A university robotics group is building a humanoid that plays the alto saxophone. It needs the robot's left hand: five fingers that press the keys, complete with their motors and the electronics that connect them. A stand carries the instrument. One hand is built a year. It plays indoors, up to an hour at a time.

The four fingers' keys lie 25 to 30 mm apart; the thumb works a key on the other side. The index and little fingers also reach keys beside their own. The middle finger must be able to change its tip's angle on its key while playing. Instruments differ, so fingers must be adjustable. The controller must know where each finger really is, even after an emergency stop.

The motors may use a bay in the torso. Two cross profiles there, with slots 296 mm apart, take M5 screws. The palm is turned 37° from the bay's length.

| Item | Target or limit |
|---|---|
| Key force at every fingertip | 5 N |
| Key stroke | at least 10 mm |
| Sideways reach, index and little finger | at least 30 mm |
| Joint speed while pressing | at least 150°/s |
| Lengthwise setting of the four fingers | at least 12 mm |
| Hand, over all finger travel | 220 mm from wrist to fingertip, 200 mm across |
| Torso bay | 120 mm wide, 400 mm long, 100 mm high |
| Mass, complete | 2.5 kg at most |
| Supply and control | 12 V, 160 W at most; RS-485 |
| Emergency stop | robot's latching button cuts motor power only |
| Service | change one motor without removing another |
| Cost of parts and making | €15,000 at most |

---

**What a 5 N key asks of a finger**

1. **The middle finger sets the load.** Its links are 50, 34 and 22 mm long. At its straightest, 5 N acts 104 mm from the knuckle: 5 × 0.104 = 0.52 N·m. The other knuckles need up to 0.48 N·m. Four fingers together push the hand back with 20 N.

2. **Eleven driven axes.** Index and little finger get a base, a swing and a middle joint. The middle finger gets three bending joints, so that height, distance and tip angle can be set separately. Ring finger and thumb get one each. Driving the other four tips too would take 15 motors: 15 × 1.2 A × 12 V = 216 W, over the limit. A coupler curls those tips instead. On the index finger, 30° at the middle joint turns the tip 63°.

**Motors away from the keys**

3. **Servos in the torso, wires to the fingers.** A 40 × 20 mm servo is 36.7 mm deep along its output. On a finger hinge that depth would lie across the palm, where fingers stand 25 to 30 mm apart. So eleven servos sit in a rack and pull 0.9 mm stainless rope through sheaths.

4. **Two wires to a joint.** One wire and a return spring would halve the wires, but the servo would fight the spring on every key, and the spring would have to overcome sheath friction. A second wire pulls the joint back under control.

5. **Wire radius 7 mm, 8 mm at the index and little finger's bases, 9 mm at the middle finger's.** The servo stalls at 2 N·m; I count on a third of that in steady use. With 150° of sheath bend at an assumed friction of 0.1, 77 % of the pull arrives. After the idle wire's share, that leaves 0.43 N·m at a 7 mm pulley, 0.49 at an 8 mm one and 0.55 at a 9 mm one. The middle finger's base needs 0.52, so 8 mm would leave it 0.03 N·m short in steady holding. With the servo's limit set to 0.9 N·m, the joints give 0.61, 0.70 and 0.78. A coupled middle joint needs about 0.32.

6. **Wire ends.** At the limit the taut wire carries 0.9/0.007 + 22 = 151 N. The rope breaks at 600 N and its swaged ball holds 500. The drum's clamp should hold about 250 N, still to be tested. Each ball drops into a notch of its pulley, so a wire can be changed on the built hand. On the middle finger the root's head starts 12.5 mm above the base axis, which lets the ball pass over the 9 mm pulley.

7. **Slack is taken up at the rack.** An adjuster sets both wires to 40 N. Each sheath ends in a sprung plunger, which that pull holds hard against its stop. When a wire goes slack, the plunger lifts and keeps it in its groove.

8. **Angles are measured at the joint.** The longest wire may stretch an estimated 2 mm at the limit. On a 7 mm pulley that is 16°, so a sensor at the servo would mislead the controller. A 2.1 mm thick hollow-shaft potentiometer sits on every driven joint's shaft.

**Fingers 17 mm wide**

9. **One joint, repeated.** Two 4 × 7 × 2.5 mm flanged bearings carry a 4 mm shaft, with a pulley between them. A 1.5 mm spring pin at 4.3 mm radius joins pulley and link. It sees up to 0.78/0.0043 = 181 N, against a rated 1.58 kN in double shear, or half that in the single shear it has here.

10. **Swing joints get their own hub.** A key tilts the finger on its swing shaft with up to 0.48 N·m. The root therefore bears on the shaft over 11.3 mm: 6 × 480/(4 × 11.3²) = 5.6 MPa.

11. **Side plates, not solid links.** Two 2.5 mm plates leave room for the pulley and let the driven link be put in from the front. The notched index plates narrow to an 8 mm leg. With a 4.5 mm countersink taken right through, the pair has a section modulus of about 42 mm³, and 0.48 N·m gives 11 MPa.

12. **Slots set the fingers.** Brackets turn in curved slots of the palm. Each finger but the thumb slides 20 − 4.5 = 15.5 mm in its bracket. Where it has a base joint, that joint's wires are then drawn through their drum clamp again.

13. **The thumb stands aside.** Its bracket steps out 7.5 mm to clear the index finger's swing.

**A rack for a narrow bay**

14. **Rows of four, four and three.** At 22 mm pitch one row would be 240 mm wide, and two rows of six and five 130 mm. Three rows fit a 97 mm rack. Each row stands 10 mm higher than the one in front, so its sheaths pass 3.7 mm over the clamp screws there. Nylon combs guide them.

15. **An 8 mm aluminium arm carries the hand.** Four keys at no more than 0.2 m give 4 N·m. Taking the 8 mm counterbores right through the 22 × 8 mm section leaves 149 mm³, so 27 MPa.

16. **The board splits the power.** The stop button opens a relay in the servo rail. A separate 5 V supply keeps sensors and controller alive. Each servo has its own 1.5 A fuse. Relay, fuses, regulator and controller are specified but not in the model yet; the board still has to be laid out with them.

**Making one hand**

At one a year no mould or die pays, and the cost limit favours bought servos over separate gearmotors, encoders and drivers.

- Palm, brackets, forks, plates and links: milled from 6061-T6 and anodised. Bearing seats are masked.
- Pulleys: turned 6061-T6, notches milled. Servo drums: 7075-T6 with a broached spline.
- Shafts, sleeves and plungers: turned 303 stainless. Adjusters: brass.
- Rack base and decks: laser-cut aluminium, then drilled. Rails: sawn bar.
- Sensor mounts: printed resin. Combs and lead clamp: printed PA12.
- Bought: servos, sensors, bearings, plastic bushes, ropes with balls, sheaths, ferrules, standoffs, plugs and fasteners.

**Putting it together**

1. Fit standoffs, arm, board and lead clamp to the rack base.
2. Row by row, fit deck, servos, drums and the rail with its adjusters and plungers; then the combs and the wrist block.
3. Press in bearings and bushes, glue in ferrules, pin pulleys to links.
4. Build each finger from tip to base, with its sensors at mid-travel.
5. Screw the fingers to the palm and the palm to the wrist. Set each tip over its key.
6. Lay the sheaths. Thread each wire plain end first, hook its ball, clamp it at the drum and tension it.
7. Plug in the servo and sensor leads and clamp the sensor leads at the board. Tie the five that start behind the finger links to their sheaths.
8. Set every servo's torque limit before the first move.

To change a servo, unscrew the comb on its row's rail, if there is one, slacken the wires that run over the servo, lift their sheaths and plungers aside, free its own wires and draw it upward.

**Check against the brief**

- *5 N at every tip:* met within the torque limit, with 0.70 N·m against 0.48 and 0.78 against 0.52; not yet shown in steady holding. The middle finger at its straightest needs 0.52 N·m, and its 9 mm base pulley gives 0.49 × 9/8 = 0.55 N·m. This is only 6 % over the need, and the index and little finger's bases have 2 % in hand, all on an assumed friction and servo share, so the servo's lasting torque and the sheaths' friction have to be measured at all three base joints before release. If a joint's torque falls short, it needs a larger pulley.
- *Stroke:* met; the thumb has the least, 21 mm.
- *Sideways reach:* met; 36 mm with the index finger fully curled.
- *Middle tip's angle:* met; it has its own drive.
- *Speed:* met by calculation. The servo's 333°/s falls to about 224 under the index and little finger's worst keys, which is 224 × 7/8 = 196°/s at their bases, and to about 228 under the middle finger's, which is 228 × 7/9 = 177°/s at its base. Lag through the sheaths is to be tested.
- *An hour's play:* not shown; the servos' heating has to be measured over a full hour of playing.
- *Lengthwise setting:* met, 15.5 mm. Turning is tighter: the middle bracket moves only about 3° before it meets a neighbour.
- *Hand size:* met; about 189 mm high and 180 mm across.
- *Bay and fixing:* met; 97 × 341 × 85 mm, with three M5 holes on the two slots. The wrist block sits on the arm turned by 37°.
- *Mass:* estimated at 1.8 to 2.0 kg; to be weighed.
- *Supply:* met, on RS-485. All servos stalled with no limit set would take 11 × 1.2 × 12 = 158 W, and the logic about 1 W; the torque limit keeps the draw well below that.
- *Stop and true angles:* provided for by the split supply and the joint sensors; to be tested on the finished board.
- *Service:* met; each 20 mm wide servo has 22 mm to itself and lifts out past its neighbours.
- *Cost:* not costed; parts and making must be priced against the €15,000 before anything is ordered. Bought servos, repeated joints and the absence of tooling serve it.

These weak spots stay open:

- With no torque limit set, a stall pulls about 300 N and the wire clamp may slip. The controller must check the limit at every start.
- The drum hangs on the servo's own output bearing, which carries 151 + 22 = 173 N. The servo's maker has to confirm that load, or the drum needs an outer bearing.
- Some gaps between moving fingers are only about 2 mm and must be checked on the built hand; where fingers touch, the controller must narrow their travel.

design.py (build123d, millimetres) builds the pieces and their assembly, and ends with product, the parts list, where each made piece names the folder of its shop programs. Its other words: bodies: what moves as one, the first standing still; joins: how the copies of a body hold; joints: a tree, each at 0 in the pose drawn; loops: pins that close a linkage; couples: gears, screws, belts and cables; cables: drawn only; order: each copy with the way it comes from, and how far; show: about six seconds of the product at work; stands: false if it is held, hung or bolted down; mounted: what a wall, door or bench holds; part_of: the larger machine; yearly: how many are made in a year; spec: the ratings, loads, sizes and flows of such a product; drives: what moves each axis; tools: tool points with their payload. Part 1 of 3:

FILE: design.py
"""Wire-driven left hand of a saxophone playing robot, with the rack of its eleven servos."""
from collections import namedtuple
from math import acos, asin, atan2, ceil, cos, degrees, exp, hypot, radians, sin, tan

from build123d import *


# A link's frame: x along its axis, y toward the back of the hand, z toward the fingertip. Left is -x.

# Threads and edges
PITCH = {1.6: 0.35, 2: 0.4, 2.5: 0.45, 3: 0.5, 4: 0.7}
CLEAR = {2: 2.2, 2.5: 2.7, 3: 3.4, 4: 4.5, 5: 5.5}
SINK = 2.25  # a countersink's diameter, in screw diameters: ISO 10642
LEAD_IN = 0.3
PLATE_BREAK, LINK_BREAK = 0.5, 0.8

# Palm
PALM_W, PALM_H, PALM_T = 115, 60, 5
PALM_R_TOP, PALM_R_LOW = 12, 16
RECESS_W, RECESS_H = 40, 8.5
PIVOT_Z = 44
PIVOT_X = {"index": -42.5, "middle": -17.5, "ring": 12.5, "little": 42.5}
SLOT_W = CLEAR[4]
ARC_R, ARC_SPAN = 10, 112
GUARD_Z, GUARD_DEPTH = 28.5, 7  # a spare M3 in the edge
THUMB_SCREW_Z, EDGE_DEPTH = (20, PIVOT_Z), 8
WRIST_SCREW_X, WRIST_SCREW_Y = (-14, 0, 14), 3

# Wrist block and arm
WRIST_PLAY, WRIST_L = 0.1, 48
UPSTAND_T, UPSTAND_H = 6, 16
WRIST_BORE_D, WRIST_BORE_H = 4.7, 3.5
HAND_Z, RACK_TURN = 22, 37  # the wrist edge above the rack's underside; the rack's angle to the palm
ARM_X, ARM_W, ARM_T, ARM_Y0, ARM_Y1, FOOT_L = 20, 22, 8, 17, 102, 18
ARM_SCREWS, ARM_BORE_D, ARM_BORE_H = [(ARM_X, 24), (ARM_X, 37)], 8, 4
ARM_DOWEL, ARM_DOWEL_D, ARM_DOWEL_PRESS, ARM_DOWEL_SLIP, ARM_DOWEL_L = (ARM_X + 7, 30.5), 3, 2.98, 3.04, 12  # ISO 2338 m6, and its holes in the arm and the wrist block
FOOT_SCREWS = [(ARM_X + dx, ARM_Y1 - FOOT_L / 2) for dx in (-5.5, 5.5)]
FOOT_DEPTH = 9.5

# Finger brackets, from their pivot on the palm
BRACKET_W, BRACKET_T, RING_BRACKET_T, BRACKET_Z0, BRACKET_Z1 = 20, 4, 10, 14, 44
STEM_W, STEM_Z0, STEM_FILLET = 12, -14, 2.5
SLOT_X, SLOT_L, SLOT_Z = 5, 20, 31
BRACKET_BACK = PALM_T + BRACKET_T
BAR_W, BAR_Z0, BAR_Z1, BAR_END, BAR_SEAT_Y = 8, -0.5, 3.5, 35, 6
BAR_FOOT_T, BAR_FILLET = 7, 2.5

# Every driven joint
GAP, PLATE_T = 6, 2.5  # from the middle plane to a side wall; the wall
OUTER = GAP + PLATE_T
SHAFT_D, SHAFT_FIT = 4, 0.01
JOURNAL_R = (SHAFT_D - SHAFT_FIT) / 2
BEARING_D, BEARING_W, FLANGE_D, FLANGE_T, RACE_D, SHIELD_D, BALL_D = 7, 2.5, 8.2, 0.6, 5.2, 6, 0.8  # MF74ZZ
BEARING_SEAT = BEARING_D - 0.01  # K7: a tighter seat would take up so small a bearing's own play
FLANGE_BORE = 8.5  # every flange lies flush in its wall: outside on forks and cheeks, inside on side plates and at the swing axes
HEAD_D, HEAD_AF, HEAD_NECK, COLLAR_T = 5, 5.5, 0.3, 0.8
HEAD_H, STUB_L = {"joint": 1.5, "plate": 1, "long": 2.5, "tip": 3}, {"joint": 2.5, "plate": 0, "long": 4, "tip": 3}  # by the kind of shaft
SHIM_D, SHIM_T = 5, 0.2  # keeps the clip off the bearing's outer ring
CLIP_GROOVE, CLIP_T, CLIP_D, CLIP_PLAY = 3.2, 0.6, 7, 0.05  # DIN 6799
SENSOR_FLAT, SET_FLAT, SET_FLAT_L = 1.5, 1.6, 3  # from the shaft's axis; both flats face the same way
WIRE_D, SHEATH_D = 0.9, 2.5  # 7 x 49 stainless rope in a lined coil sheath
WIRE_R, BASE_WIRE_R, MIDDLE_BASE_WIRE_R, DRUM_R = 7, 8, 9, 7  # the wire's radius on a pulley, on a base joint's pulley, on the middle finger's base pulley and on a servo's drum
PULLEY_W, RIM, GROOVE_W = 3.2, 1.2, 1  # the rim stands so far over the wire's middle
BALL_END_D, POCKET_D, POCKET_ANGLE = 3, 3.1, 25  # a wire's swaged ball drops from the rim into a notch of its pulley, and its own pull hooks it there
ROPE_RUN = 18  # degrees from the ball to where its wire meets the groove's floor: the wire leaves the ball straight and passes over the notch's edge
SPIGOT_D, SPIGOT_FIT, SPIGOT_BREAK, END_PLAY = 5.5, 0.02, 0.15, 0.1  # a pulley's hub centres its link and fills the room between the bearings' inner rings
SET_D, SET_L, SET_HOLE, SET_ANGLE, BASE_SET_ANGLE = 1.6, 4, 2, 90, 150  # the set screw in the link, which passes the hub and takes the shaft along
PIN_D, PIN_L, PIN_R, PIN_ANGLE, PIN_WALL, PIN_SLOT = 1.5, 6, 4.3, -90, 0.3, 0.2  # the ISO 8752 spring pin, driven flush through the pulley into the link
PIN_GRIP = 0.04  # it is 1.7 across when free, and is drawn this much over its hole
SEAT_D, SEAT_DEPTH, WIRE_HOLE, WIRE_MOUTH = 2.6, 2.5, 1.5, 2.5  # a stepped ferrule's seat on the hand
LINK_T, HUB_R, LINK_CLOCK = 4, 6, -20  # a pulley is turned on its link so that both wires wrap it alike
LINK_X1 = -PULLEY_W / 2
LINK_X0 = LINK_X1 - LINK_T
LINK_X = LINK_X1 - LINK_T / 2

# Ferrules, from the face that bears on the stop. They are glued in; the wire's pull keeps the sheath in them
SHEATH_BORE, FERRULE_HOLE, GLUE_PLAY = 2.6, 1.2, 0.05
Ferrule = namedtuple("Ferrule", "outer_d nose_d mouth floor nose")
STEPPED = Ferrule(4, SEAT_D - GLUE_PLAY, -8, -0.8, 2.3)  # stands out of its stop
TOP_HAT = Ferrule(3.8, 3.2, -1, 5, 5.5)  # lies in its web, so that the sheath can turn out of the link at once
WEB_HOLE, SPOT_D = TOP_HAT.nose_d + GLUE_PLAY, 3.9  # a slanted hole is spot-faced

# Angle sensor and its mount
SENSOR_W, SENSOR_T, SENSOR_TAIL, TERMINAL_L, TERMINAL_W = 11, 2.1, 6.5, 1.5, 3
ROTOR_D, WIPER_D, WIPER_T = 6, 8, 0.7
MOUNT_W, MOUNT_T, MOUNT_TAIL, MOUNT_HOLE, MOUNT_PLAY = 14, 2.3, 13, 7.6, 0.1
MOUNT_FLOOR = 1.2  # room for a clip or collar; between the fingers the sensor lies flat on its side plate
MOUNT_SCREW_Z = -10
MOUNT_SCREWS = [(y, MOUNT_SCREW_Z) for y in (-4, 4)]
LEAD_D = 1.6  # the lead is glued into a groove of the mount
LEAD_X = LEAD_D / 2 - MOUNT_T

# Base fork and cross block, from the base axis
BASE_Y = 26.5
FORK_R, FORK_WEB, FORK_HEEL, HEEL_T, FORK_FLANGE_BORE = 8, 6, 9, 7, 9.5
FORK_FRONT = BRACKET_BACK - BASE_Y
FORK_THREAD = 7.1
SWING_Y = 24  # the swing pulley and the first link, behind the base axis
CROSS_FRONT, CROSS_TOP, CROSS_NOSE, CROSS_KNEE, CROSS_STEP, CROSS_BEVEL, CROSS_FILLET = 8.5, 10, 1, -5.5, 15, 1.5, 2.2
TAB_Z0, TAB_Z1, TAB_SEAT_Y = -12, -7.5, 6.5
TAB_THREAD, SWING_SEAT, PULLEY_ROOM, SCALLOP_D, SCALLOP_Y = 4.6, 4.5, 0.4, 16, 22
SCALLOP_Z = SCALLOP_D / 2 - WIRE_R - RIM - PULLEY_ROOM
SWING_CHEEK_SCREW, SWING_CHEEK_THREAD = (0, -10.3), 3.1  # holds the cheek metal to metal, under the sensor's mount
SWING_DOWELS, SWING_DOWEL_D, SWING_DOWEL_SLIP, SWING_DOWEL_L, SWING_DOWEL_DEPTH = [(y, MOUNT_SCREW_Z) for y in (-6.7, 6.7)], 2, 2.02, 5, 3.5  # ISO 2338 m6

# First links, from the middle axis
PLATE_W, PLATE_HEAD, PEG_Y, PEG_D = 15, 11.5, -5.8, 1.6
WEB_Z0, WEB_Z1, WEB_FRONT, WEB_BACK = -15.5, -11.5, -8.2, 9.5
WEB_Z = (WEB_Z0 + WEB_Z1) / 2
WEB_SLANT = 15  # the front seat leans, so that its sheath leaves toward the back of the hand in a wide bend
OUTER_L, OUTER_END, NOTCH_Z, NOTCH_Y, NOTCH_FILLET = 53, 8.5, 24, -0.5, 1.7  # index and little finger
MIDDLE_L, MIDDLE_END, MIDDLE_BREAK = 50, 12.5, 1  # a wire's ball passes under the root's head, and the front sheath over its edge
RING_L, RING_END, RING_Y = 80.5, 30, 23.5
ROOT_EDGE, ROOT_PITCH = 3, 4  # a side plate's foot has a dowel between two screws
ROOT_DOWEL_D, ROOT_DOWEL_PRESS, ROOT_DOWEL_SLIP, ROOT_DOWEL_L = 2.5, 2.48, 2.52, 16  # ISO 2338 m6; with the web's ears it sets both bearings in line
RING_ROOT_H, RING_THREAD = 11, 7.5

# Coupled outer links
ANCHOR_Z, MIDDLE_LINK_L, COUPLER_L, COUPLER_R = 7.5, 21, 18, 4.5
TIP_L, TIP_W, TIP_T, HORN, HORN_R, HORN_FILLET = 22, 10.5, 3, (-5, 5), 3.3, 2.2
PAD_HOLE_D, PAD_HOLES = 2, (TIP_L, TIP_L - 6.5)
PIVOT_D, PIVOT_FIT, PIVOT_PLAY = 4, 0.03, 0.05
BUSH_D, BUSH_PRESS, PIVOT_BUSH_L, ANCHOR_BUSH_L, LINK_GAP = 5.5, 0.02, 5, 3, 0.3  # ISO 3547 sizes; a bush stands out by the gap and keeps the links apart
SLEEVE_BORE, SLEEVE_FLANGE_D, SLEEVE_FLANGE_T, SLEEVE_BREAK = 3.1, 5.8, 0.45, 0.1  # the sleeve that each hexagon screw clamps with 0.3 N m
PIVOT_SLEEVE_L, ANCHOR_SLEEVE_L = (length + PIVOT_PLAY + SLEEVE_FLANGE_T for length in (PIVOT_BUSH_L, ANCHOR_BUSH_L))
TIP_X = LINK_X1 + LINK_GAP + TIP_T / 2
COUPLER_X0, COUPLER_X1 = TIP_X + TIP_T / 2 + LINK_GAP, GAP - LINK_GAP

# The middle finger's second link, from its middle axis
CHEEK_L, CHEEK_R, CHEEK_T, CHEEK_OUT, CHEEK_LOBE, LOBE_FILLET = 34, 6.5, 2, 5.8, (4.5, 1.5), 6
CHEEK_GAP = CHEEK_OUT - CHEEK_T
CHEEK_SLANT, CHEEK_SCREW_Y = 25, 2.5
TIP_PULLEY_X, TIP_HUB_R = TIP_T / 2, 6.5

# Thumb, from its axis; its bracket, from the palm
THUMB_Y, THUMB_Z, THUMB_PITCH = 30, 92.5, 8
THUMB_R, THUMB_WEB, THUMB_BACK, THUMB_FILLET = 11.5, 15.5, 21.5, 2
THUMB_HOLES, THUMB_HOLE_D = [(-9, z) for z in (-3, 2)], 2
THUMB_FORK_SCREWS, THUMB_THREAD = [(y, -(THUMB_WEB + THUMB_BACK) / 2) for y in (0, 7.5)], 4
RISER_T, RISER_FILLET = 5, 4
JOGGLE, JOGGLE_Y, JOGGLE_Z = 7.5, 23, 56  # behind and above the palm the bracket steps aside for the index finger
STEP_Z, STEP_DEPTH = 91, 3.2  # room for the index finger's swing and the thumb sensor's lead
RISER = [(0, 15), (20, 15), (53.5, 58), (53.5, 99.5), (44, 99.5), (44, 81), (35.5, 71), (35.5, 58), (JOGGLE_Y, 48), (0, 48)]

# Pose: a bracket's lean toward the thumb, a fork's place in its slots, and the joints' angles from straight
LEAN = {"index": 3, "middle": -3, "ring": 0, "little": 4}
REACH = {"index": 27, "middle": 35.5, "little": 28}
POSE = {"thumb": 8, "index base": 26, "index swing": -8, "index middle": 21, "middle base": 1, "middle middle": 30,
        "middle outer": 29, "ring middle": 24, "little base": 17, "little swing": -4, "little middle": 15}
RANGE = {**{name: (-15, 15) for name in POSE}, "thumb": (-8, 12), "index swing": (-3, 27), "little swing": (-26, 4)}  # degrees from the pose

# Servo, 40 x 20 class, from its ears' underside on the output's axis
SERVO_L, SERVO_W, SERVO_UP, SERVO_DOWN, SERVO_NEAR = 40.4, 20, 10, 26.7, 10.1
SERVO_MID = SERVO_L / 2 - SERVO_NEAR
SERVO_EARS, SERVO_EAR_T, SERVO_EAR_HOLE = 54.5, 2.5, 4.4
SERVO_HOLES = [(x, SERVO_MID + y) for x in (-5, 5) for y in (-24.75, 24.75)]
COLLAR_D, COLLAR_TOP, OUTPUT_D, OUTPUT_Z0, OUTPUT_TOP = 13, 11.6, 8, 9.6, 15.4
SPLINE_D, SPLINE_ROOT, SPLINE_TEETH, SPLINE_PLAY = 5.9, 5.4, 25, 0.04
SERVO_LEAD_Z, SERVO_LEAD_D = 4 - SERVO_DOWN, 3
WASHER_D, WASHER_BORE, WASHER_T = 9, 3.2, 0.8  # ISO 7093, under the drum's screw

# Servo drum, from the wires' plane; y runs along its tail
DRUM_Z, DRUM_UNDER, DRUM_OVER, DRUM_BORE = 12, 5, 2, 5.4
WIRE_Z = DRUM_Z + DRUM_UNDER
DRUM_WRAP, TAIL_R, TAIL_TOP = 25, 4.5, -GROOVE_W / 2  # at mid-travel each wire wraps so many degrees, and then runs straight over the tail
CLAMP_Y, CLAMP_L, CLAMP_W, CLAMP_T, CLAMP_EDGE, CLAMP_PLAY = 10.5, 11, 7, 3, 0.5, 0.1  # pinches both wires on the tail; a flat of the upper rim keeps it from turning
CLAMP_Z = TAIL_TOP + WIRE_D
SPARE_WIRE = 18  # behind the clamp: more than a fork's whole slide, and short enough to miss the next drum's

# Rack: y runs away from the hand. Each row stands a step higher, so that its sheaths pass straight over the drums in front
RACK_W, RACK_R, BASE_T, BASE_CORNER, DECK_T, POST_AF, POST_THREAD = 97, 4, 4, 20, 5, 5.5, 8
SERVO_PITCH, ROW_PITCH, ROW_RISE, FIRST_ROW, FIRST_POST_H, WINDOW_PLAY, WINDOW_R = 22, 86, 10, 207, 30, 0.5, 0.5
LEAD_NOTCH_W, LEAD_NOTCH_L = 5, 3.6  # a servo's lead passes the deck by the notch
ROWS = [["index base", "middle base", "ring middle", "little base"],  # these sheaths lie still; all that move pass a comb
        ["index swing", "middle middle", "little middle", "little swing"],
        ["thumb", "index middle", "middle outer"]]
COLUMN_X = [(k - 1.5) * SERVO_PITCH for k in range(4)]
ROW_Y = [FIRST_ROW + k * ROW_PITCH for k in range(len(ROWS))]
POST_H = {name: FIRST_POST_H + k * ROW_RISE for k, name in enumerate(("Deck post", "Middle deck post", "Rear deck post"))}
RAIL_Y, RAIL_T, RAIL_H, POST_X, REAR_POST_Y = -23, 8, 23, 44.5, 41.5
RAIL_POSTS, REAR_POSTS = ([(x, y) for x in (-POST_X, POST_X)] for y in (RAIL_Y, REAR_POST_Y))
DECK_POSTS = RAIL_POSTS + REAR_POSTS
RAIL_FACE, DECK_END = RAIL_Y - RAIL_T / 2, REAR_POST_Y + RAIL_T / 2
TORSO_HOLES = [(x, ARM_Y1 - FOOT_L / 2) for x in (-20, 38)] + [(COLUMN_X[-1], ROW_Y[2] + SERVO_MID)]  # for M5 screws into the torso's profiles; the last lies under the spare servo place
BASE_WINDOWS = [(0, 142, 74, 66), *[(0, y + 15, 76, 74) for y in ROW_Y[:2]], (-7, ROW_Y[2] + 8, 62, 60)]  # x, y, width, length
STOP_X = 5.5  # from a servo's axis to its two sheath stops: the adjuster on the left, the rail's own on the right
ADJUSTER_L, ADJUSTER_AF, ADJUSTER_HEAD, ADJUSTER_ROOT, ADJUSTER_RELIEF, ADJUSTER_BELL, NUT_T = 14, 7, 9, 3, 1.2, 2.2, 2
ADJUSTER_OUT = 4  # it goes from 2 to 8

# Each sheath ends in a plunger, from the shoulder that a taut wire holds against its stop. When the pull drops, the spring lifts it and takes up the slack
GUIDE_D, GUIDE_DEPTH, PLUNGER_PLAY, PLUNGER_NOSE = 3, 7.5, 0.1, 7
PLUNGER_D, PLUNGER_FLANGE_D, PLUNGER_FLANGE_T, PLUNGER_FLOOR, PLUNGER_BREAK = 4.1, 6.5, 1, 1, 0.2
SPRING_WIRE, SPRING_D, SPRING_COILS, SPRING_FREE, SPRING_L = 0.8, 6, 6, 13, 8.5
PLUNGER_L = SPRING_L + PLUNGER_FLANGE_T

# Combs on the first two rails carry the sheaths of the rows behind
COMB_W, COMB_TOP, COMB_BORE, COMB_BELL, COMB_THREAD = 83, 5, 3, 1.2, 7.5
COMB_SCREWS = [(COLUMN_X[0], 0), (COLUMN_X[-1], 0)]

# Interface board, from the middle of its logic part
BOARD_W, BOARD_Y0, BOARD_Y1, BOARD_T, BOARD_R, BOARD_Y, BOARD_POST = 94, -27, 34, 1.6, 2, 131, 8
BOARD_HOLES = [(x, y) for x in (-43, 43) for y in (BOARD_Y0 + 4, BOARD_Y1 - 4)]
BOARD_HOLE_D = 3.2
SOCKET_PITCH, SENSOR_SOCKET_Y, SERVO_SOCKET_Y = 7, -21.5, 27.5
PIN_PITCH, SOCKET_END, SOCKET_T, SOCKET_H, SOCKET_WALL, SOCKET_FLOOR, PLUG_TOP, PLUG_KEY, PLUG_GRIP = 2, 1.95, 4.5, 6, 0.5, 1.5, 8, 1.5, 0.04  # JST PH

# The clamp on the board's front posts takes the sensor leads' pull off their plugs
LEAD_TURN, LEAD_SQUEEZE = SENSOR_SOCKET_Y - BOARD_Y0, 0.2
LEAD_Z = BOARD_T + PLUG_TOP + LEAD_TURN
BRIDGE_W, BRIDGE_T, BRIDGE_LEG, BRIDGE_FOOT_T, BRIDGE_TOP = 6, 5, 7, 3, LEAD_Z + LEAD_D / 2 - LEAD_SQUEEZE
BRIDGE_Y = BOARD_Y0 - BRIDGE_W / 2
STRAP_L, STRAP_T, STRAP_HOLE, STRAP_PILOT = 78, 2, 2.4, 1.8
STRAP_SCREWS = [(side * 3.5 * SOCKET_PITCH, BRIDGE_Y) for side in (-1, 1)]

# Two cable ties bind a finger's lead to its back sheath
TIE_RUN = 10  # from the sheath's first bend to the first tie
CABLE_TIE_BUNDLE = 4.1  # diameter of the bundle that it is drawn round: a sheath and a lead
CABLE_TIE_W = 2.5  # strap width
CABLE_TIE_T = 1  # strap thickness
CABLE_TIE_HEAD_L = 5  # head length, along the strap
CABLE_TIE_HEAD_W = 4.7  # width over all, across the head or its screw eye
CABLE_TIE_HEAD_H = 3.6  # head height, outward from the bundle
CABLE_TIE_HOLE = 0  # screw hole in the eye, 0 without one
CABLE_TIE_EYE_T = 0  # thickness of the eye, 0 without one


# ---------------------------------------------------------------- features

def on_x(x, side=1):
    """Places for holes in a face at x that looks along side * X, by their (y, z)."""
    return lambda *spots: Locations(*[Plane((x, y, z), z_dir=(side, 0, 0)) for y, z in spots])


def on_y(y, side=1):
    return lambda *spots: Locations(*[Plane((x, y, z), z_dir=(0, side, 0)) for x, z in spots])


def on_z(z, side=1):
    return lambda *spots: Locations(*[Plane((x, y, z), z_dir=(0, 0, side)) for x, y in spots])


def core_depth(d, depth):
    """How deep a blind thread is drilled."""
    return depth + 1.6 * PITCH[d]


def tapped(d, depth):
    Hole(d / 2, depth)
    Hole((d - PITCH[d]) / 2, core_depth(d, depth))


def reamed(d, depth):
    CounterSinkHole(d / 2, d / 2 + LEAD_IN, depth, 90)


def countersunk(d, depth):
    CounterSinkHole(CLEAR[d] / 2, SINK * d / 2, depth, 90)


def bearing_seat(depth, flange_bore=FLANGE_BORE):
    Hole(flange_bore / 2, FLANGE_T)
    with Locations((0, 0, -FLANGE_T)):
        reamed(BEARING_SEAT, depth - FLANGE_T)


def sheath_seat(depth, seat=SEAT_DEPTH, d=SEAT_D):
    CounterSinkHole(d / 2, d / 2 + LEAD_IN / 2, seat, 90)
    Hole(WIRE_HOLE / 2, depth)


def wire_mouth():
    """The bell where a wire leaves its hole."""
    Cone(0, WIRE_MOUTH / 2, WIRE_MOUTH / 2, align=(Align.CENTER, Align.CENTER, Align.MAX), mode=Mode.SUBTRACT)


def front_wire_y(z, slant):
    """Where a front wire that leaves its pulley at a slant passes the height z."""
    return -WIRE_R / cos(radians(slant)) - z * tan(radians(slant))


def spot_depth(slant):
    """How deep a slanted hole's spot face lies under its mouth."""
    return slant and SPOT_D / 2 * tan(radians(slant)) + 0.1


def corners(sketch, *spots):
    return [min(sketch.vertices(), key=lambda v: hypot(v.X - x, v.Y - y)) for x, y in spots]


def rim(part, x):
    """The outline of the face that lies at x."""
    return min(part.faces().filter_by(Axis.X), key=lambda f: abs(f.center().X - x)).outer_wire().edges()


def polar(r, angle):
    """(y, z) at that angle from +z toward the back."""
    return r * sin(radians(angle)), r * cos(radians(angle))


def tangent(spot, r, side):
    """Where a line from that (y, z) touches a circle about the origin."""
    return polar(r, degrees(atan2(*spot) + side * acos(r / hypot(*spot))))


def radial(x, r, angle):
    """The place for a hole toward the x axis, in a round face."""
    return Locations(Plane((x, *polar(r, angle)), z_dir=(0, *polar(1, angle))))


def hub_holes(x, thickness, r=HUB_R, clock=LINK_CLOCK, set_angle=SET_ANGLE):
    """A driven link's bore for the pulley's hub and hole for its pin, in the face at x, and the thread of the set screw."""
    with on_x(x)((0, 0)):
        reamed(SPIGOT_D, thickness)
    with on_x(x)(polar(PIN_R, PIN_ANGLE - clock)):
        Hole(PIN_D / 2, thickness)
    with radial(x - min(thickness, LINK_T) / 2, r, set_angle - clock):
        Hole(SET_D / 2, r)


def root_spots(notched):
    """The dowel and the two screws in a side plate's foot, from its lower end: up a notched plate's leg, or across the others."""
    return [(-LINK_X, ROOT_EDGE + (1 + k) * ROOT_PITCH) if notched else (k * ROOT_PITCH, ROOT_EDGE) for k in (0, -1, 1)]


def root_holes(face, dowel, *screws):
    with face(dowel):
        reamed(ROOT_DOWEL_PRESS, 2 * GAP)
    with face(*screws):
        Hole(2 / 2, 2 * GAP)


# ---------------------------------------------------------------- palm and support

def make_palm():
    with BuildPart() as palm:
        with BuildSketch(Plane.XZ) as outline:
            Rectangle(PALM_W, PALM_H, align=(Align.CENTER, Align.MIN))
            fillet(outline.vertices().group_by(Axis.Y)[-1], PALM_R_TOP)
            fillet(outline.vertices().group_by(Axis.Y)[0], PALM_R_LOW)
            Rectangle(RECESS_W, RECESS_H, align=(Align.CENTER, Align.MIN), mode=Mode.SUBTRACT)
            for x in PIVOT_X.values():
                for middle in (90, 270):
                    SlotArc(Edge.make_circle(ARC_R, Plane((x, PIVOT_Z, 0)), middle - ARC_SPAN / 2, middle + ARC_SPAN / 2), SLOT_W, mode=Mode.SUBTRACT)
        extrude(amount=-PALM_T)
        with on_x(PALM_W / 2)((PALM_T / 2, GUARD_Z)):
            tapped(3, GUARD_DEPTH)
        with on_x(-PALM_W / 2, -1)(*[(PALM_T / 2, z) for z in THUMB_SCREW_Z]):
            tapped(2.5, EDGE_DEPTH)
        with on_z(RECESS_H, -1)(*[(x, WRIST_SCREW_Y) for x in WRIST_SCREW_X]):
            tapped(2.5, EDGE_DEPTH)
    return palm.part


def under_wrist(x, y):
    """A place on the rack, in the palm's x and y."""
    return tuple(Vector(x, y).rotate(Axis.Z, RACK_TURN))[:2]


def make_wrist_block():
    with BuildPart() as block:
        Box(RECESS_W - WRIST_PLAY, WRIST_L, RECESS_H, align=(Align.CENTER, Align.MIN, Align.MIN))
        with Locations((0, PALM_T, 0)):
            Box(RECESS_W - WRIST_PLAY, UPSTAND_T, UPSTAND_H, align=(Align.CENTER, Align.MIN, Align.MIN))
        fillet(block.edges().filter_by(Axis.Z).group_by(Axis.Y)[-1], RACK_R)
        with on_z(0, -1)(*[(x, WRIST_SCREW_Y) for x in WRIST_SCREW_X]):
            CounterBoreHole(CLEAR[2.5] / 2, WRIST_BORE_D / 2, WRIST_BORE_H, RECESS_H)
        with on_z(0, -1)(*[under_wrist(*spot) for spot in ARM_SCREWS]):
            Hole(4 / 2, RECESS_H)
        with on_z(0, -1)(under_wrist(*ARM_DOWEL)):
            reamed(ARM_DOWEL_SLIP, RECESS_H)
    return block.part


def make_support_arm():
    with BuildPart() as arm:
        with BuildSketch(Plane.YZ.offset(ARM_X - ARM_W / 2)) as side:
            foot, low = ARM_Y1 - FOOT_L, HAND_Z - ARM_T
            Polygon((ARM_Y0, low), (foot, low), (foot, BASE_T), (ARM_Y1, BASE_T), (ARM_Y1, HAND_Z), (ARM_Y0, HAND_Z), align=None)
        extrude(amount=ARM_W)
        with on_z(HAND_Z - ARM_T, -1)(*ARM_SCREWS):
            CounterBoreHole(CLEAR[4] / 2, ARM_BORE_D / 2, ARM_BORE_H, ARM_T)
        with on_z(HAND_Z)(ARM_DOWEL):
            reamed(ARM_DOWEL_PRESS, ARM_T)
        with on_z(BASE_T, -1)(*FOOT_SCREWS):
            tapped(4, FOOT_DEPTH)
    return arm.part


def bracket(thickness, hole):
    with BuildPart() as plate:
        with BuildSketch(Plane.XZ.offset(-PALM_T)) as outline:
            with Locations((0, BRACKET_Z0)):
                Rectangle(BRACKET_W, BRACKET_Z1 - BRACKET_Z0, align=(Align.CENTER, Align.MIN))
                Rectangle(STEM_W, BRACKET_Z0 - STEM_Z0, align=(Align.CENTER, Align.MAX))
            fillet(corners(outline, *[(x, z) for x in (-STEM_W / 2, STEM_W / 2) for z in (BRACKET_Z0, STEM_Z0)]), STEM_FILLET)
            with Locations((-SLOT_X, SLOT_Z), (SLOT_X, SLOT_Z)):
                SlotOverall(SLOT_L, SLOT_W, rotation=90, mode=Mode.SUBTRACT)
            with Locations((0, -ARC_R), (0, ARC_R)):
                Circle(hole / 2, mode=Mode.SUBTRACT)
        extrude(amount=-thickness)
    return plate.part


def make_finger_bracket():
    return bracket(BRACKET_T, CLEAR[4])


def make_ring_bracket():
    return bracket(RING_BRACKET_T, 4)


BAR_SEATS = [(0, BASE_Y + side * BAR_SEAT_Y) for side in (-1, 1)]


def make_stop_bar():
    """Nut of a bracket's two screws, and seat of the base joint's sheaths. When the fork slides, its wires draw through their drum's clamp."""
    with BuildPart() as bar:
        with BuildSketch(Plane.YZ) as side:
            with Locations((BRACKET_BACK, 0)):
                Rectangle(BAR_FOOT_T, -2 * STEM_Z0, align=(Align.MIN, Align.CENTER))
            with Locations((BRACKET_BACK, BAR_Z0)):
                Rectangle(BAR_END - BRACKET_BACK, BAR_Z1 - BAR_Z0, align=Align.MIN)
            fillet(corners(side, *[(BRACKET_BACK + BAR_FOOT_T, z) for z in (BAR_Z0, BAR_Z1)]), BAR_FILLET)
        extrude(amount=BAR_W / 2, both=True)
        with on_y(BRACKET_BACK, -1)((0, -ARC_R), (0, ARC_R)):
            Hole(4 / 2, BAR_FOOT_T)
        with on_z(BAR_Z0, -1)(*BAR_SEATS):
            sheath_seat(BAR_Z1 - BAR_Z0)
        with on_z(BAR_Z1)(*BAR_SEATS):
            wire_mouth()
    return bar.part


def make_thumb_bracket():
    with BuildPart() as riser:
        with BuildSketch(Plane.YZ) as side:
            Polygon(*RISER, align=None)
            fillet(corners(side, *RISER[1:3], *RISER[5:9]), RISER_FILLET)
        extrude(amount=-RISER_T - JOGGLE)
        with Locations((-RISER_T, JOGGLE_Y, 0)):
            Box(JOGGLE, PALM_H, PALM_H, align=(Align.MAX, Align.MAX, Align.MIN), mode=Mode.SUBTRACT)
        for z, depth in ((JOGGLE_Z, JOGGLE), (STEP_Z, JOGGLE + STEP_DEPTH)):
            with Locations((0, 0, z)):
                Box(depth, PALM_H, PALM_H, align=(Align.MAX, Align.MIN, Align.MIN), mode=Mode.SUBTRACT)
        with on_x(0)(*[(PALM_T / 2, z) for z in THUMB_SCREW_Z]):
            Hole(CLEAR[2.5] / 2, RISER_T)
        for x, y, z in RISER_HOLES:
            with on_x(x)((y, z)):
                countersunk(2.5, RISER_T + JOGGLE + x)
    return riser.part


# ---------------------------------------------------------------- knuckles

def make_base_fork():
    with BuildPart() as fork:
        with BuildSketch(Plane.YZ) as side:
            Circle(FORK_R)
            Rectangle(-FORK_FRONT, 2 * FORK_R, align=(Align.MAX, Align.CENTER))
            heel = FORK_FRONT + HEEL_T
            Polygon((FORK_FRONT, -FORK_R), (FORK_FRONT, -FORK_HEEL), (heel - FORK_HEEL + FORK_R, -FORK_HEEL), (heel, -FORK_R), align=None)
            fillet(corners(side, (heel, -FORK_R)), CROSS_FILLET)
        extrude(amount=OUTER, both=True)
        with Locations((0, FORK_FRONT + FORK_WEB, 0)):
            Box(2 * GAP, 3 * FORK_R, 3 * FORK_R, align=(Align.CENTER, Align.MIN, Align.CENTER), mode=Mode.SUBTRACT)
        for side in (-1, 1):
            with on_x(side * OUTER, side)((0, 0)):
                bearing_seat(PLATE_T, FORK_FLANGE_BORE)
            with on_x(side * OUTER, side)(*[(z, y) for y, z in MOUNT_SCREWS]):
                Hole(2 / 2, PLATE_T)
        with on_y(FORK_FRONT, -1)((-SLOT_X, 0), (SLOT_X, 0)):
            tapped(4, FORK_THREAD)
    return fork.part


TAB_SEATS = [(side * TAB_SEAT_Y, SWING_Y) for side in (-1, 1)]


def make_cross_block():
    """Turns on the base axis and carries the swing axis, which crosses it."""
    back, end = SWING_Y - GAP, SWING_Y + GAP
    with BuildPart() as block:
        with BuildSketch(Plane.YZ) as side:
            Polygon((CROSS_FRONT, CROSS_KNEE), (CROSS_STEP, CROSS_KNEE), (CROSS_STEP, TAB_Z0 + CROSS_BEVEL), (CROSS_STEP + CROSS_BEVEL, TAB_Z0), (end, TAB_Z0),
                    (end, TAB_Z1), (back, TAB_Z1), (back, CROSS_TOP), (CROSS_FRONT, CROSS_TOP), align=None)
            fillet(corners(side, (back, TAB_Z1), (CROSS_STEP, CROSS_KNEE)), CROSS_FILLET)
        extrude(amount=OUTER, both=True)
        with BuildSketch(Plane.YZ.offset(LINK_X0)):
            Circle(HUB_R)
            nose, knee = (CROSS_NOSE, CROSS_TOP), (CROSS_FRONT, CROSS_KNEE)
            Polygon(tangent(knee, HUB_R, 1), knee, (CROSS_FRONT, CROSS_TOP), nose, tangent(nose, HUB_R, -1), (0, 0), align=None)
        extrude(amount=LINK_T)
        with on_x(OUTER)((0, 0)):  # room for the base pulley
            Hole(BASE_WIRE_R + RIM + PULLEY_ROOM, OUTER - LINK_X1)
        with on_y(end)((0, SCALLOP_Z)):  # room for the swing pulley
            Hole(SCALLOP_D / 2, end - SCALLOP_Y)
        hub_holes(LINK_X1, LINK_T, set_angle=BASE_SET_ANGLE)
        with on_y(back)((0, 0)):
            bearing_seat(SWING_SEAT)
        with on_y(end)(*MOUNT_SCREWS):
            tapped(2, TAB_THREAD)
        with on_y(end)(SWING_CHEEK_SCREW):
            tapped(2, SWING_CHEEK_THREAD)
        with on_y(end)(*SWING_DOWELS):
            Hole(SWING_DOWEL_D / 2, SWING_DOWEL_DEPTH)
        with on_z(TAB_Z0, -1)(*TAB_SEATS):
            sheath_seat(TAB_Z1 - TAB_Z0)
        with on_z(TAB_Z1)(*TAB_SEATS):
            wire_mouth()
    return block.part


def make_swing_cheek():
    with BuildPart() as cheek:
        with BuildSketch(Plane.YZ.offset(-GAP)):
            Circle(PLATE_W / 2)
            Polygon((-OUTER, -MOUNT_TAIL), (OUTER, -MOUNT_TAIL), (OUTER, TAB_Z1), tangent((OUTER, TAB_Z1), PLATE_W / 2, -1),
                    tangent((-OUTER, TAB_Z1), PLATE_W / 2, 1), (-OUTER, TAB_Z1), align=None)
        extrude(amount=-PLATE_T)
        with on_x(-GAP)((0, 0)):
            bearing_seat(PLATE_T)
        with on_x(-GAP)(*MOUNT_SCREWS):
            Hole(CLEAR[2] / 2, PLATE_T)
        with on_x(-GAP)(*SWING_DOWELS):
            Hole(SWING_DOWEL_SLIP / 2, PLATE_T)
        with on_x(-OUTER, -1)(SWING_CHEEK_SCREW):
            countersunk(2, PLATE_T)
    return cheek.part


SWING_ROOT_HOLES = [(-y, OUTER_END + z) for y, z in root_spots(notched=True)]
MIDDLE_ROOT_HOLES = [(y, MIDDLE_END + z) for y, z in root_spots(notched=False)]


def make_swing_root():
    """It bears the finger's tilt, so it has a hub of its own from bearing to bearing."""
    with BuildPart() as root:
        with BuildSketch(Plane.YZ.offset(LINK_X0)):
            Circle(GAP)
            Rectangle(2 * GAP, SWING_ROOT_HOLES[-1][1] + LINK_T / 2, align=(Align.CENTER, Align.MIN))
        extrude(amount=LINK_T)
        revolve(turned([(0, -HUB_END), ((SPIGOT_D - SPIGOT_FIT) / 2, -HUB_END), *hub_profile(HUB_END)[1::-1], (0, HUB_END)], Axis.X), Axis.X)
        for side in (-1, 1):
            with on_x(side * HUB_END, side)((0, 0)):
                reamed(SHAFT_D, 2 * HUB_END)
        with on_x(LINK_X1)(polar(PIN_R, PIN_ANGLE)):
            Hole(PIN_D / 2, LINK_T)
        with radial(LINK_X, GAP, SET_ANGLE):
            Hole(SET_D / 2, GAP)
        root_holes(on_y(GAP), *SWING_ROOT_HOLES)
    return root.part


def make_middle_root():
    with BuildPart() as root:
        with BuildSketch(Plane.YZ.offset(LINK_X0)):
            Circle(HUB_R)
            Rectangle(2 * HUB_R, MIDDLE_END, align=(Align.CENTER, Align.MIN))
        extrude(amount=LINK_T)
        with Locations((0, 0, MIDDLE_END)):
            Box(2 * GAP, 2 * HUB_R, 2 * ROOT_EDGE, align=(Align.CENTER, Align.CENTER, Align.MIN))
        chamfer(root.edges().filter_by(Axis.X).group_by(Axis.Z)[-1], MIDDLE_BREAK)
        hub_holes(LINK_X1, LINK_T, clock=0, set_angle=BASE_SET_ANGLE)
        root_holes(on_x(GAP), *MIDDLE_ROOT_HOLES)
    return root.part


def make_ring_root():
    front = PALM_T + RING_BRACKET_T - RING_Y
    with BuildPart() as root:
        with Locations((0, front, 0)):
            Box(2 * OUTER, HUB_R - front, RING_ROOT_H, align=(Align.CENTER, Align.MIN, Align.MAX))
            Box(2 * GAP, HUB_R - front, 2 * ROOT_EDGE, align=(Align.CENTER, Align.MIN, Align.MIN))
        root_holes(on_x(GAP), *root_spots(notched=False))
        with on_y(front, -1)((-SLOT_X, -RING_ROOT_H / 2), (SLOT_X, -RING_ROOT_H / 2)):
            tapped(4, RING_THREAD)
    return root.part


# ---------------------------------------------------------------- first links

def plate_holes(length, notched):
    """A side plate's dowel, and its screws into the sheath web and the root."""
    dowel, *screws = [(y, z - length) for y, z in root_spots(notched)]
    return dowel, [(0, WEB_Z), *screws]


def side_plate(side, length, notched=False, anchor=True):
    dowel, screws = plate_holes(length, notched)
    with BuildPart() as plate:
        with BuildSketch(Plane.YZ.offset(side * GAP)) as outline:
            with Locations((0, PLATE_HEAD - PLATE_W / 2)):
                Circle(PLATE_W / 2)
                Rectangle(PLATE_W, length + PLATE_HEAD - PLATE_W / 2, align=(Align.CENTER, Align.MAX))
            if notched:
                with Locations((NOTCH_Y, NOTCH_Z - OUTER_L)):
                    Rectangle(PLATE_W, length, align=Align.MAX, mode=Mode.SUBTRACT)
                fillet(corners(outline, (NOTCH_Y, NOTCH_Z - OUTER_L)), NOTCH_FILLET)
        extrude(amount=side * PLATE_T)
        chamfer(rim(plate, side * OUTER), PLATE_BREAK)
        inside, outside = on_x(side * GAP, -side), on_x(side * OUTER, side)
        with inside((0, 0)):
            bearing_seat(PLATE_T)
        with inside(dowel):
            reamed(ROOT_DOWEL_SLIP, PLATE_T)
        with outside(*screws):
            countersunk(2, PLATE_T)
        if side < 0:
            with outside(*MOUNT_SCREWS):
                Hole(2 / 2, PLATE_T)
        else:
            with outside((PEG_Y, 0)):
                Hole(PEG_D / 2, PLATE_T)
            if anchor:
                with outside((0, ANCHOR_Z)):
                    reamed(BUSH_D, PLATE_T)
    return plate.part


def make_outer_plate_left():
    return side_plate(-1, OUTER_L - OUTER_END, notched=True)


def make_outer_plate_right():
    return side_plate(1, OUTER_L - OUTER_END, notched=True)


def make_middle_plate_left():
    return side_plate(-1, MIDDLE_L - MIDDLE_END)


def make_middle_plate_right():
    return side_plate(1, MIDDLE_L - MIDDLE_END, anchor=False)


def make_ring_plate_left():
    return side_plate(-1, RING_L - RING_END)


def make_ring_plate_right():
    return side_plate(1, RING_L - RING_END)


def web(gap, outer, back, wire_x, slant, screw_y):
    """Spaces two side walls and seats two ferrules; its ears lie on the walls' back edges and keep these in line."""
    with BuildPart() as block:
        with BuildSketch(Plane.XY.offset(WEB_Z0)):
            with Locations((0, back)):
                Rectangle(2 * gap, back - WEB_FRONT, align=(Align.CENTER, Align.MAX))
                Rectangle(2 * outer, WEB_BACK - back, align=(Align.CENTER, Align.MIN))
        extrude(amount=WEB_Z1 - WEB_Z0)
        with on_x(gap)((screw_y, WEB_Z)):
            Hole(2 / 2, 2 * gap)
        with on_z(WEB_Z0, -1)((wire_x, WIRE_R)):
            Hole(WEB_HOLE / 2)
        with Locations(Pos(wire_x, front_wire_y(WEB_Z0, slant), WEB_Z0) * Rot(slant, 0, 0)):
            Cylinder(SPOT_D / 2, 2 * spot_depth(slant), mode=Mode.SUBTRACT)
            Hole(WEB_HOLE / 2)
    return block.part


def make_sheath_web():
    return web(GAP, OUTER, PLATE_W / 2, 0, WEB_SLANT, 0)


THUMB_SEATS = [(0, side * WIRE_R) for side in (-1, 1)]


def make_thumb_fork():
    with BuildPart() as fork:
        with BuildSketch(Plane.YZ):
            Circle(THUMB_R)
            Rectangle(2 * THUMB_R, THUMB_BACK, align=(Align.CENTER, Align.MAX))
        extrude(amount=OUTER, both=True)
        chamfer(rim(fork, -OUTER), LINK_BREAK)
        with BuildSketch(Plane.XZ):
            with Locations((0, -THUMB_WEB)):
                RectangleRounded(2 * GAP, 2 * THUMB_BACK, THUMB_FILLET, align=(Align.CENTER, Align.MIN))
        extrude(amount=THUMB_R, both=True, mode=Mode.SUBTRACT)
        for side in (-1, 1):
            with on_x(side * OUTER, side)((0, 0)):
                bearing_seat(PLATE_T)
        with on_x(OUTER)((0, ANCHOR_Z)):
            reamed(BUSH_D, PLATE_T)
        with on_x(OUTER)(*THUMB_HOLES):
            Hole(THUMB_HOLE_D / 2, PLATE_T)
        with on_x(-OUTER, -1)(*MOUNT_SCREWS):
            Hole(2 / 2, PLATE_T)
        with on_x(-OUTER, -1)(*THUMB_FORK_SCREWS):
            tapped(2.5, THUMB_THREAD)
        with on_z(-THUMB_BACK, -1)(*THUMB_SEATS):
            sheath_seat(THUMB_BACK - THUMB_WEB)
        with on_z(-THUMB_WEB)(*THUMB_SEATS):
            wire_mouth()
    return fork.part


# ---------------------------------------------------------------- outer links

def make_middle_link():
    with BuildPart() as link:
        with BuildSketch(Plane.YZ.offset(LINK_X0)):
            with Locations((0, MIDDLE_LINK_L / 2)):
                SlotCenterToCenter(MIDDLE_LINK_L, 2 * HUB_R, rotation=90)
        extrude(amount=LINK_T)
        chamfer(rim(link, LINK_X0), LINK_BREAK)
        hub_holes(LINK_X1, LINK_T)
        with on_x(LINK_X0, -1)((0, MIDDLE_LINK_L)):
            reamed(BUSH_D, LINK_T)
    return link.part


def make_coupler():
    with BuildPart() as link:
        with BuildSketch(Plane.YZ.offset(COUPLER_X0)):
            with Locations((0, COUPLER_L / 2)):
                SlotCenterToCenter(COUPLER_L, 2 * COUPLER_R, rotation=90)
        extrude(amount=COUPLER_X1 - COUPLER_X0)
        chamfer(rim(link, COUPLER_X1), LINK_BREAK)
        with on_x(COUPLER_X1)((0, 0)):
            Hole(3 / 2)
        with on_x(COUPLER_X1)((0, COUPLER_L)):
            reamed(BUSH_D, COUPLER_X1 - COUPLER_X0)
    return link.part


def tip(driven):
    with BuildPart() as plate:
        with BuildSketch(Plane.YZ) as outline:
            with Locations((0, TIP_L / 2)):
                SlotCenterToCenter(TIP_L, TIP_W, rotation=90)
            plain = outline.vertices()
            with Locations((0, 0) if driven else HORN):
                Circle(TIP_HUB_R if driven else HORN_R)
            fillet([v for v in outline.vertices() if abs(abs(v.X) - TIP_W / 2) < 0.01 and v not in plain and 0 < v.Y < TIP_L], HORN_FILLET)
            with Locations(*[(0, z) for z in PAD_HOLES]):
                Circle(PAD_HOLE_D / 2, mode=Mode.SUBTRACT)
        extrude(amount=TIP_T / 2, both=True)
        chamfer(rim(plate, TIP_T / 2) + rim(plate, -TIP_T / 2), LINK_BREAK)
        if driven:
            hub_holes(TIP_T / 2, TIP_T, TIP_HUB_R)
        else:
            with on_x(TIP_T / 2)((0, 0), HORN):
                Hole(3 / 2, TIP_T)
    return plate.part


def make_tip():
    return tip(driven=False)


def make_middle_tip():
    return tip(driven=True)


def cheek(side):
    """Both cheeks are centred by the middle pulley's hub."""
    with BuildPart() as plate:
        with BuildSketch(Plane.YZ.offset(side * CHEEK_GAP)) as outline:
            with Locations((0, CHEEK_L / 2)):
                SlotCenterToCenter(CHEEK_L, 2 * CHEEK_R, rotation=90)
            if side < 0:
                with Locations((CHEEK_LOBE[0], CHEEK_L + CHEEK_LOBE[1])):
                    Circle(CHEEK_R)
                fillet(corners(outline, (CHEEK_R, CHEEK_L - CHEEK_R), (0, CHEEK_L + CHEEK_R)), LOBE_FILLET)
        extrude(amount=side * CHEEK_T)
        chamfer(rim(plate, side * CHEEK_OUT), PLATE_BREAK)
        outside = on_x(side * CHEEK_OUT, side)
        with outside((0, CHEEK_L)):
            bearing_seat(CHEEK_T)
        with outside((CHEEK_SCREW_Y, CHEEK_L + WEB_Z)):
            countersunk(2, CHEEK_T)
        if side < 0:
            with BuildSketch(Plane.YZ.offset(-CHEEK_GAP)):  # the boss that carries the pulley
                Circle(CHEEK_R)
            extrude(amount=CHEEK_GAP + LINK_X1)
            hub_holes(LINK_X1, CHEEK_OUT + LINK_X1, CHEEK_R)
            with outside(*[(y, CHEEK_L + z) for y, z in MOUNT_SCREWS]):
                Hole(2 / 2, CHEEK_T)
        else:
            with on_x(CHEEK_GAP, -1)((0, 0)):
                reamed(SPIGOT_D, CHEEK_T)
    return plate.part


def make_cheek_left():
    return cheek(-1)


def make_cheek_right():
    return cheek(1)


def make_cheek_web():
    return web(CHEEK_GAP, CHEEK_OUT, CHEEK_R, TIP_PULLEY_X, CHEEK_SLANT, CHEEK_SCREW_Y)


# ---------------------------------------------------------------- turned pieces

def turned(profile, axis):
    """The section to revolve about X or Z, by its (radius, place along the axis)."""
    with BuildSketch(Plane.XZ) as section:
        Polygon(*[(a, r) if axis == Axis.X else (r, a) for r, a in profile], align=None)
    return section.sketch


def wheel_profile(r, width):
    """The rim of a wheel on which the wire runs at the radius r."""
    half = [(r + RIM - LEAD_IN, -width / 2), (r + RIM, LEAD_IN - width / 2)]
    return half + [(edge, -along) for edge, along in reversed(half)]


def wire_groove(r, axis):
    """The section of a round-bottomed groove."""
    middle = r - WIRE_D / 2 + 2 * RIM
    with BuildSketch(Plane.XZ) as section:
        with Locations((0, middle) if axis == Axis.X else (middle, 0)):
            SlotOverall(4 * RIM, GROOVE_W, rotation=90 * (axis == Axis.X))
    return section.sketch


def pocket_r(r):
    """The radius of a ball's place: it lies on the tangent to the wire's circle."""
    return r / cos(radians(ROPE_RUN))


def pockets(r):
    return [polar(pocket_r(r), side * POCKET_ANGLE) for side in (-1, 1)]


def notches(r):
    """Both open toward +z, which leans each away from its wire's pull."""
    with BuildSketch(Plane.YZ) as outline:
        with Locations(*pockets(r)):
            Circle(POCKET_D / 2)
            Rectangle(POCKET_D, POCKET_D, align=(Align.CENTER, Align.MIN))
    return outline.sketch


# The wire's radius, the hub's two ends, and the set screw's place along the hub and round it
Wheel = namedtuple("Wheel", "r left right set_x set_angle")
HUB_END, TIP_HUB_END = GAP - END_PLAY / 2, CHEEK_OUT - BEARING_W - END_PLAY / 2

WHEELS = {"Pulley": Wheel(WIRE_R, -HUB_END, HUB_END, LINK_X, SET_ANGLE),
          "Base pulley": Wheel(BASE_WIRE_R, -HUB_END, HUB_END, LINK_X, BASE_SET_ANGLE),
          "Middle base pulley": Wheel(MIDDLE_BASE_WIRE_R, -HUB_END, HUB_END, LINK_X, BASE_SET_ANGLE),
          "Tip pulley": Wheel(WIRE_R, -TIP_HUB_END - TIP_PULLEY_X, TIP_HUB_END - TIP_PULLEY_X, LINK_X1 - TIP_T / 2, SET_ANGLE),
          "Swing pulley": Wheel(WIRE_R, -PULLEY_W / 2, PULLEY_W / 2, LINK_X, SET_ANGLE)}


def hub_profile(end):
    """From the hub's end to the wheel's face."""
    r, side = (SPIGOT_D - SPIGOT_FIT) / 2, end / abs(end)
    return list(dict.fromkeys([(r - SPIGOT_BREAK, end), (r, round(end - side * SPIGOT_BREAK, 3)), (r, side * PULLEY_W / 2)]))


def pulley(wheel, hub=True):
    """With a hub it sits on the shaft and carries its link; without, it sits on its link's hub."""
    left, right = (hub_profile(end) if hub else [] for end in (wheel.left, wheel.right))
    with BuildPart() as part:
        revolve(turned([(0, wheel.left), *left, *wheel_profile(wheel.r, PULLEY_W), *right[::-1], (0, wheel.right)], Axis.X), Axis.X)
        revolve(wire_groove(wheel.r, Axis.X), Axis.X, mode=Mode.SUBTRACT)
        for end, side in ((wheel.left, -1), (wheel.right, 1)):
            with on_x(end, side)((0, 0)):
                reamed(SHAFT_D if hub else SPIGOT_D, wheel.right - wheel.left)
        extrude(notches(wheel.r), amount=PULLEY_W, both=True, mode=Mode.SUBTRACT)
        with on_x(PULLEY_W / 2)(polar(PIN_R, PIN_ANGLE)):
            Hole(PIN_D / 2, PULLEY_W)
        if hub:
            with radial(wheel.set_x, SPIGOT_D / 2, wheel.set_angle):
                Hole(SET_HOLE / 2, SPIGOT_D / 2)
    return part.part


def make_pulley():
    return pulley(WHEELS["Pulley"])


def make_base_pulley():
    return pulley(WHEELS["Base pulley"])


def make_middle_base_pulley():
    return pulley(WHEELS["Middle base pulley"])


def make_tip_pulley():
    return pulley(WHEELS["Tip pulley"])


def make_swing_pulley():
    return pulley(WHEELS["Swing pulley"], hub=False)


def sensor_end(outer, floor):
    return -outer - floor - SENSOR_T - MOUNT_PLAY


def shaft_profile(kind, outer, floor):
    """Head, journal and sensor end of a shaft between walls whose outer faces are at +-outer; under a raised sensor it has a clip groove."""
    r, end, top, stub, groove = JOURNAL_R, sensor_end(outer, floor), outer + HEAD_H[kind], STUB_L[kind], -outer - SHIM_T
    clip = [(r, groove - CLIP_T - CLIP_PLAY), (CLIP_GROOVE / 2, groove - CLIP_T - CLIP_PLAY), (CLIP_GROOVE / 2, groove), (r, groove)] if floor else []
    nose = [(r, top), (r, top + stub - LEAD_IN), (r - LEAD_IN, top + stub)] if stub else []
    return [(0, end), (r - LEAD_IN, end), (r, end + LEAD_IN), *clip, (r, outer), (HEAD_D / 2, outer), (HEAD_D / 2, top - LEAD_IN), (HEAD_D / 2 - LEAD_IN, top), *nose, (0, top + stub)]


def swing_shaft_profile():
    """It goes in from the cheek, up to its collar."""
    r, end, collar, top = JOURNAL_R, sensor_end(OUTER, MOUNT_FLOOR), -OUTER - COLLAR_T, OUTER + LEAD_IN
    return [(0, end), (r - LEAD_IN, end), (r, end + LEAD_IN), (r, collar), (HEAD_D / 2, collar), (HEAD_D / 2, -OUTER), (r, -OUTER), (r, top - LEAD_IN), (r - LEAD_IN, top), (0, top)]


def shaft_flats(outer, floor, set_x=LINK_X):
    """(from, to, height) of the flats for the sensor and for the set screw."""
    return [(sensor_end(outer, floor), -outer - floor, SENSOR_FLAT), (set_x - SET_FLAT_L / 2, set_x + SET_FLAT_L / 2, SET_FLAT)]


def shaft(profile, flats, hexagon=None):
    with BuildPart() as pin:
        revolve(turned(profile, Axis.X), Axis.X)
        for x0, x1, height in flats:
            with Locations((x0, 0, height)):
                Box(x1 - x0, SHAFT_D, SHAFT_D, align=(Align.MIN, Align.CENTER, Align.MIN), mode=Mode.SUBTRACT)
        if hexagon:
            with BuildSketch(Plane.YZ.offset(hexagon[0])):
                RegularPolygon(HEAD_AF / 2, 6, major_radius=False)
            extrude(amount=hexagon[1] - hexagon[0])
    return pin.part


SHAFTS = {"joint": (shaft_profile("joint", OUTER, MOUNT_FLOOR), shaft_flats(OUTER, MOUNT_FLOOR)),
          **{kind: (shaft_profile(kind, OUTER, 0), shaft_flats(OUTER, 0)) for kind in ("plate", "long")},
          "tip": (shaft_profile("tip", CHEEK_OUT, MOUNT_FLOOR), shaft_flats(CHEEK_OUT, MOUNT_FLOOR, TIP_PULLEY_X + WHEELS["Tip pulley"].set_x)),
          "swing": (swing_shaft_profile(), shaft_flats(OUTER, MOUNT_FLOOR))}
TIP_HEXAGON = CHEEK_OUT + HEAD_NECK, CHEEK_OUT + HEAD_H["tip"]


def make_joint_shaft():
    return shaft(*SHAFTS["joint"])


def make_plate_shaft():
    return shaft(*SHAFTS["plate"])


def make_long_shaft():
    return shaft(*SHAFTS["long"])


def make_tip_shaft():
    return shaft(*SHAFTS["tip"], TIP_HEXAGON)


def make_swing_shaft():
    return shaft(*SHAFTS["swing"])


def sleeve_profile(length):
    """From the end that is clamped on the link, at 0, to the flange under the screw's head."""
    r, bore, rim, seat = (PIVOT_D - PIVOT_FIT) / 2, SLEEVE_BORE / 2, SLEEVE_FLANGE_D / 2, length - SLEEVE_FLANGE_T
    return [(bore, 0), (r, 0), (r, seat), (rim, seat), (rim, length - SLEEVE_BREAK), (rim - SLEEVE_BREAK, length), (bore + SLEEVE_BREAK, length), (bore, length - SLEEVE_BREAK)]


def sleeve(length):
    with BuildPart() as bush:
        revolve(turned(sleeve_profile(length), Axis.Z), Axis.Z)
    return bush.part


def make_pivot_sleeve():
    return sleeve(PIVOT_SLEEVE_L)


def make_anchor_sleeve():
    return sleeve(ANCHOR_SLEEVE_L)


def spline_outline(play):
    """The 25-tooth spline of a standard servo."""
    return [polar((SPLINE_ROOT if k % 2 else SPLINE_D) / 2 + play, 180 * k / SPLINE_TEETH) for k in range(2 * SPLINE_TEETH)][::-1]


DRUM_FLAT = CLAMP_Y - CLAMP_W / 2 - CLAMP_PLAY


def make_servo_drum():
    rim = DRUM_R + RIM
    slope = degrees(acos((rim - TAIL_R) / CLAMP_Y))
    (x0, y0), (x1, y1) = polar(rim, slope), polar(TAIL_R, slope)
    with BuildPart() as drum:
        revolve(turned([(0, -DRUM_UNDER), (rim, -DRUM_UNDER), *wheel_profile(DRUM_R, 2 * DRUM_OVER)[2:], (0, DRUM_OVER)], Axis.Z), Axis.Z)
        with BuildSketch(Plane.XY.offset(TAIL_TOP)):
            Polygon((x0, y0), (x1, CLAMP_Y + y1), (-x1, CLAMP_Y + y1), (-x0, y0), align=None)
            with Locations((0, CLAMP_Y)):
                Circle(TAIL_R)
        extrude(amount=-DRUM_UNDER - TAIL_TOP)
        revolve(wire_groove(DRUM_R, Axis.Z), Axis.Z, mode=Mode.SUBTRACT)
        with Locations((0, DRUM_FLAT, 0)):
            Box(2 * rim, rim, DRUM_OVER, align=(Align.CENTER, Align.MIN, Align.MIN), mode=Mode.SUBTRACT)
        with on_z(TAIL_TOP)((0, CLAMP_Y)):
            Hole(3 / 2)
        with on_z(-DRUM_UNDER, -1)((0, 0)):
            CounterSinkHole(DRUM_BORE / 2, DRUM_BORE / 2 + 2 * LEAD_IN, DRUM_UNDER + DRUM_OVER, 90)
        with BuildSketch():
            Polygon(*spline_outline(SPLINE_PLAY), align=None)
        extrude(amount=DRUM_UNDER + DRUM_OVER, both=True, mode=Mode.SUBTRACT)
    return drum.part


def make_wire_clamp():
    """A length of flat bar, whose round edges spare the wires."""
    with BuildPart() as clamp:
        with BuildSketch(Plane.YZ):
            RectangleRounded(CLAMP_W, CLAMP_T, CLAMP_EDGE, align=(Align.CENTER, Align.MIN))
        extrude(amount=CLAMP_L / 2, both=True)
        Hole(CLEAR[3] / 2)
    return clamp.part


def adjuster_profile():
    """The M4 shank, from its tip to the head's underside at 0."""
    root = ADJUSTER_ROOT / 2
    return [(0, -ADJUSTER_L), (root, -ADJUSTER_L), (4 / 2, 4 / 2 - root - ADJUSTER_L), (4 / 2, -ADJUSTER_RELIEF), (root, -ADJUSTER_RELIEF), (root, 0), (0, 0)]


def make_adjuster():
    with BuildPart() as screw:
        revolve(turned(adjuster_profile(), Axis.Z), Axis.Z)
        with BuildSketch():
            RegularPolygon(ADJUSTER_AF / 2, 6, major_radius=False)
        extrude(amount=ADJUSTER_HEAD)
        with Locations((0, 0, ADJUSTER_HEAD)):
            sheath_seat(ADJUSTER_HEAD + ADJUSTER_L, GUIDE_DEPTH, GUIDE_D)
        with on_z(-ADJUSTER_L, -1)((0, 0)):
            CounterSinkHole(WIRE_HOLE / 2, ADJUSTER_BELL / 2, ADJUSTER_L, 90)
    return screw.part


def plunger_profile():
    """From the nose's tip to the flange's outer face."""
    nose, sleeve, flange = (GUIDE_D - PLUNGER_PLAY) / 2, PLUNGER_D / 2, PLUNGER_FLANGE_D / 2
    return [(nose - PLUNGER_BREAK, -PLUNGER_NOSE), (nose, PLUNGER_BREAK - PLUNGER_NOSE), (nose, 0), (sleeve, 0), (sleeve, SPRING_L), (flange, SPRING_L),
            (flange, PLUNGER_L - PLUNGER_BREAK), (flange - PLUNGER_BREAK, PLUNGER_L)]


def make_plunger():
    with BuildPart() as plunger:
        revolve(turned([(0, -PLUNGER_NOSE), *plunger_profile(), (0, PLUNGER_L)], Axis.Z), Axis.Z)
        with Locations((0, 0, PLUNGER_L)):
            sheath_seat(PLUNGER_L + PLUNGER_NOSE, PLUNGER_L - PLUNGER_FLOOR, SHEATH_BORE)
    return plunger.part
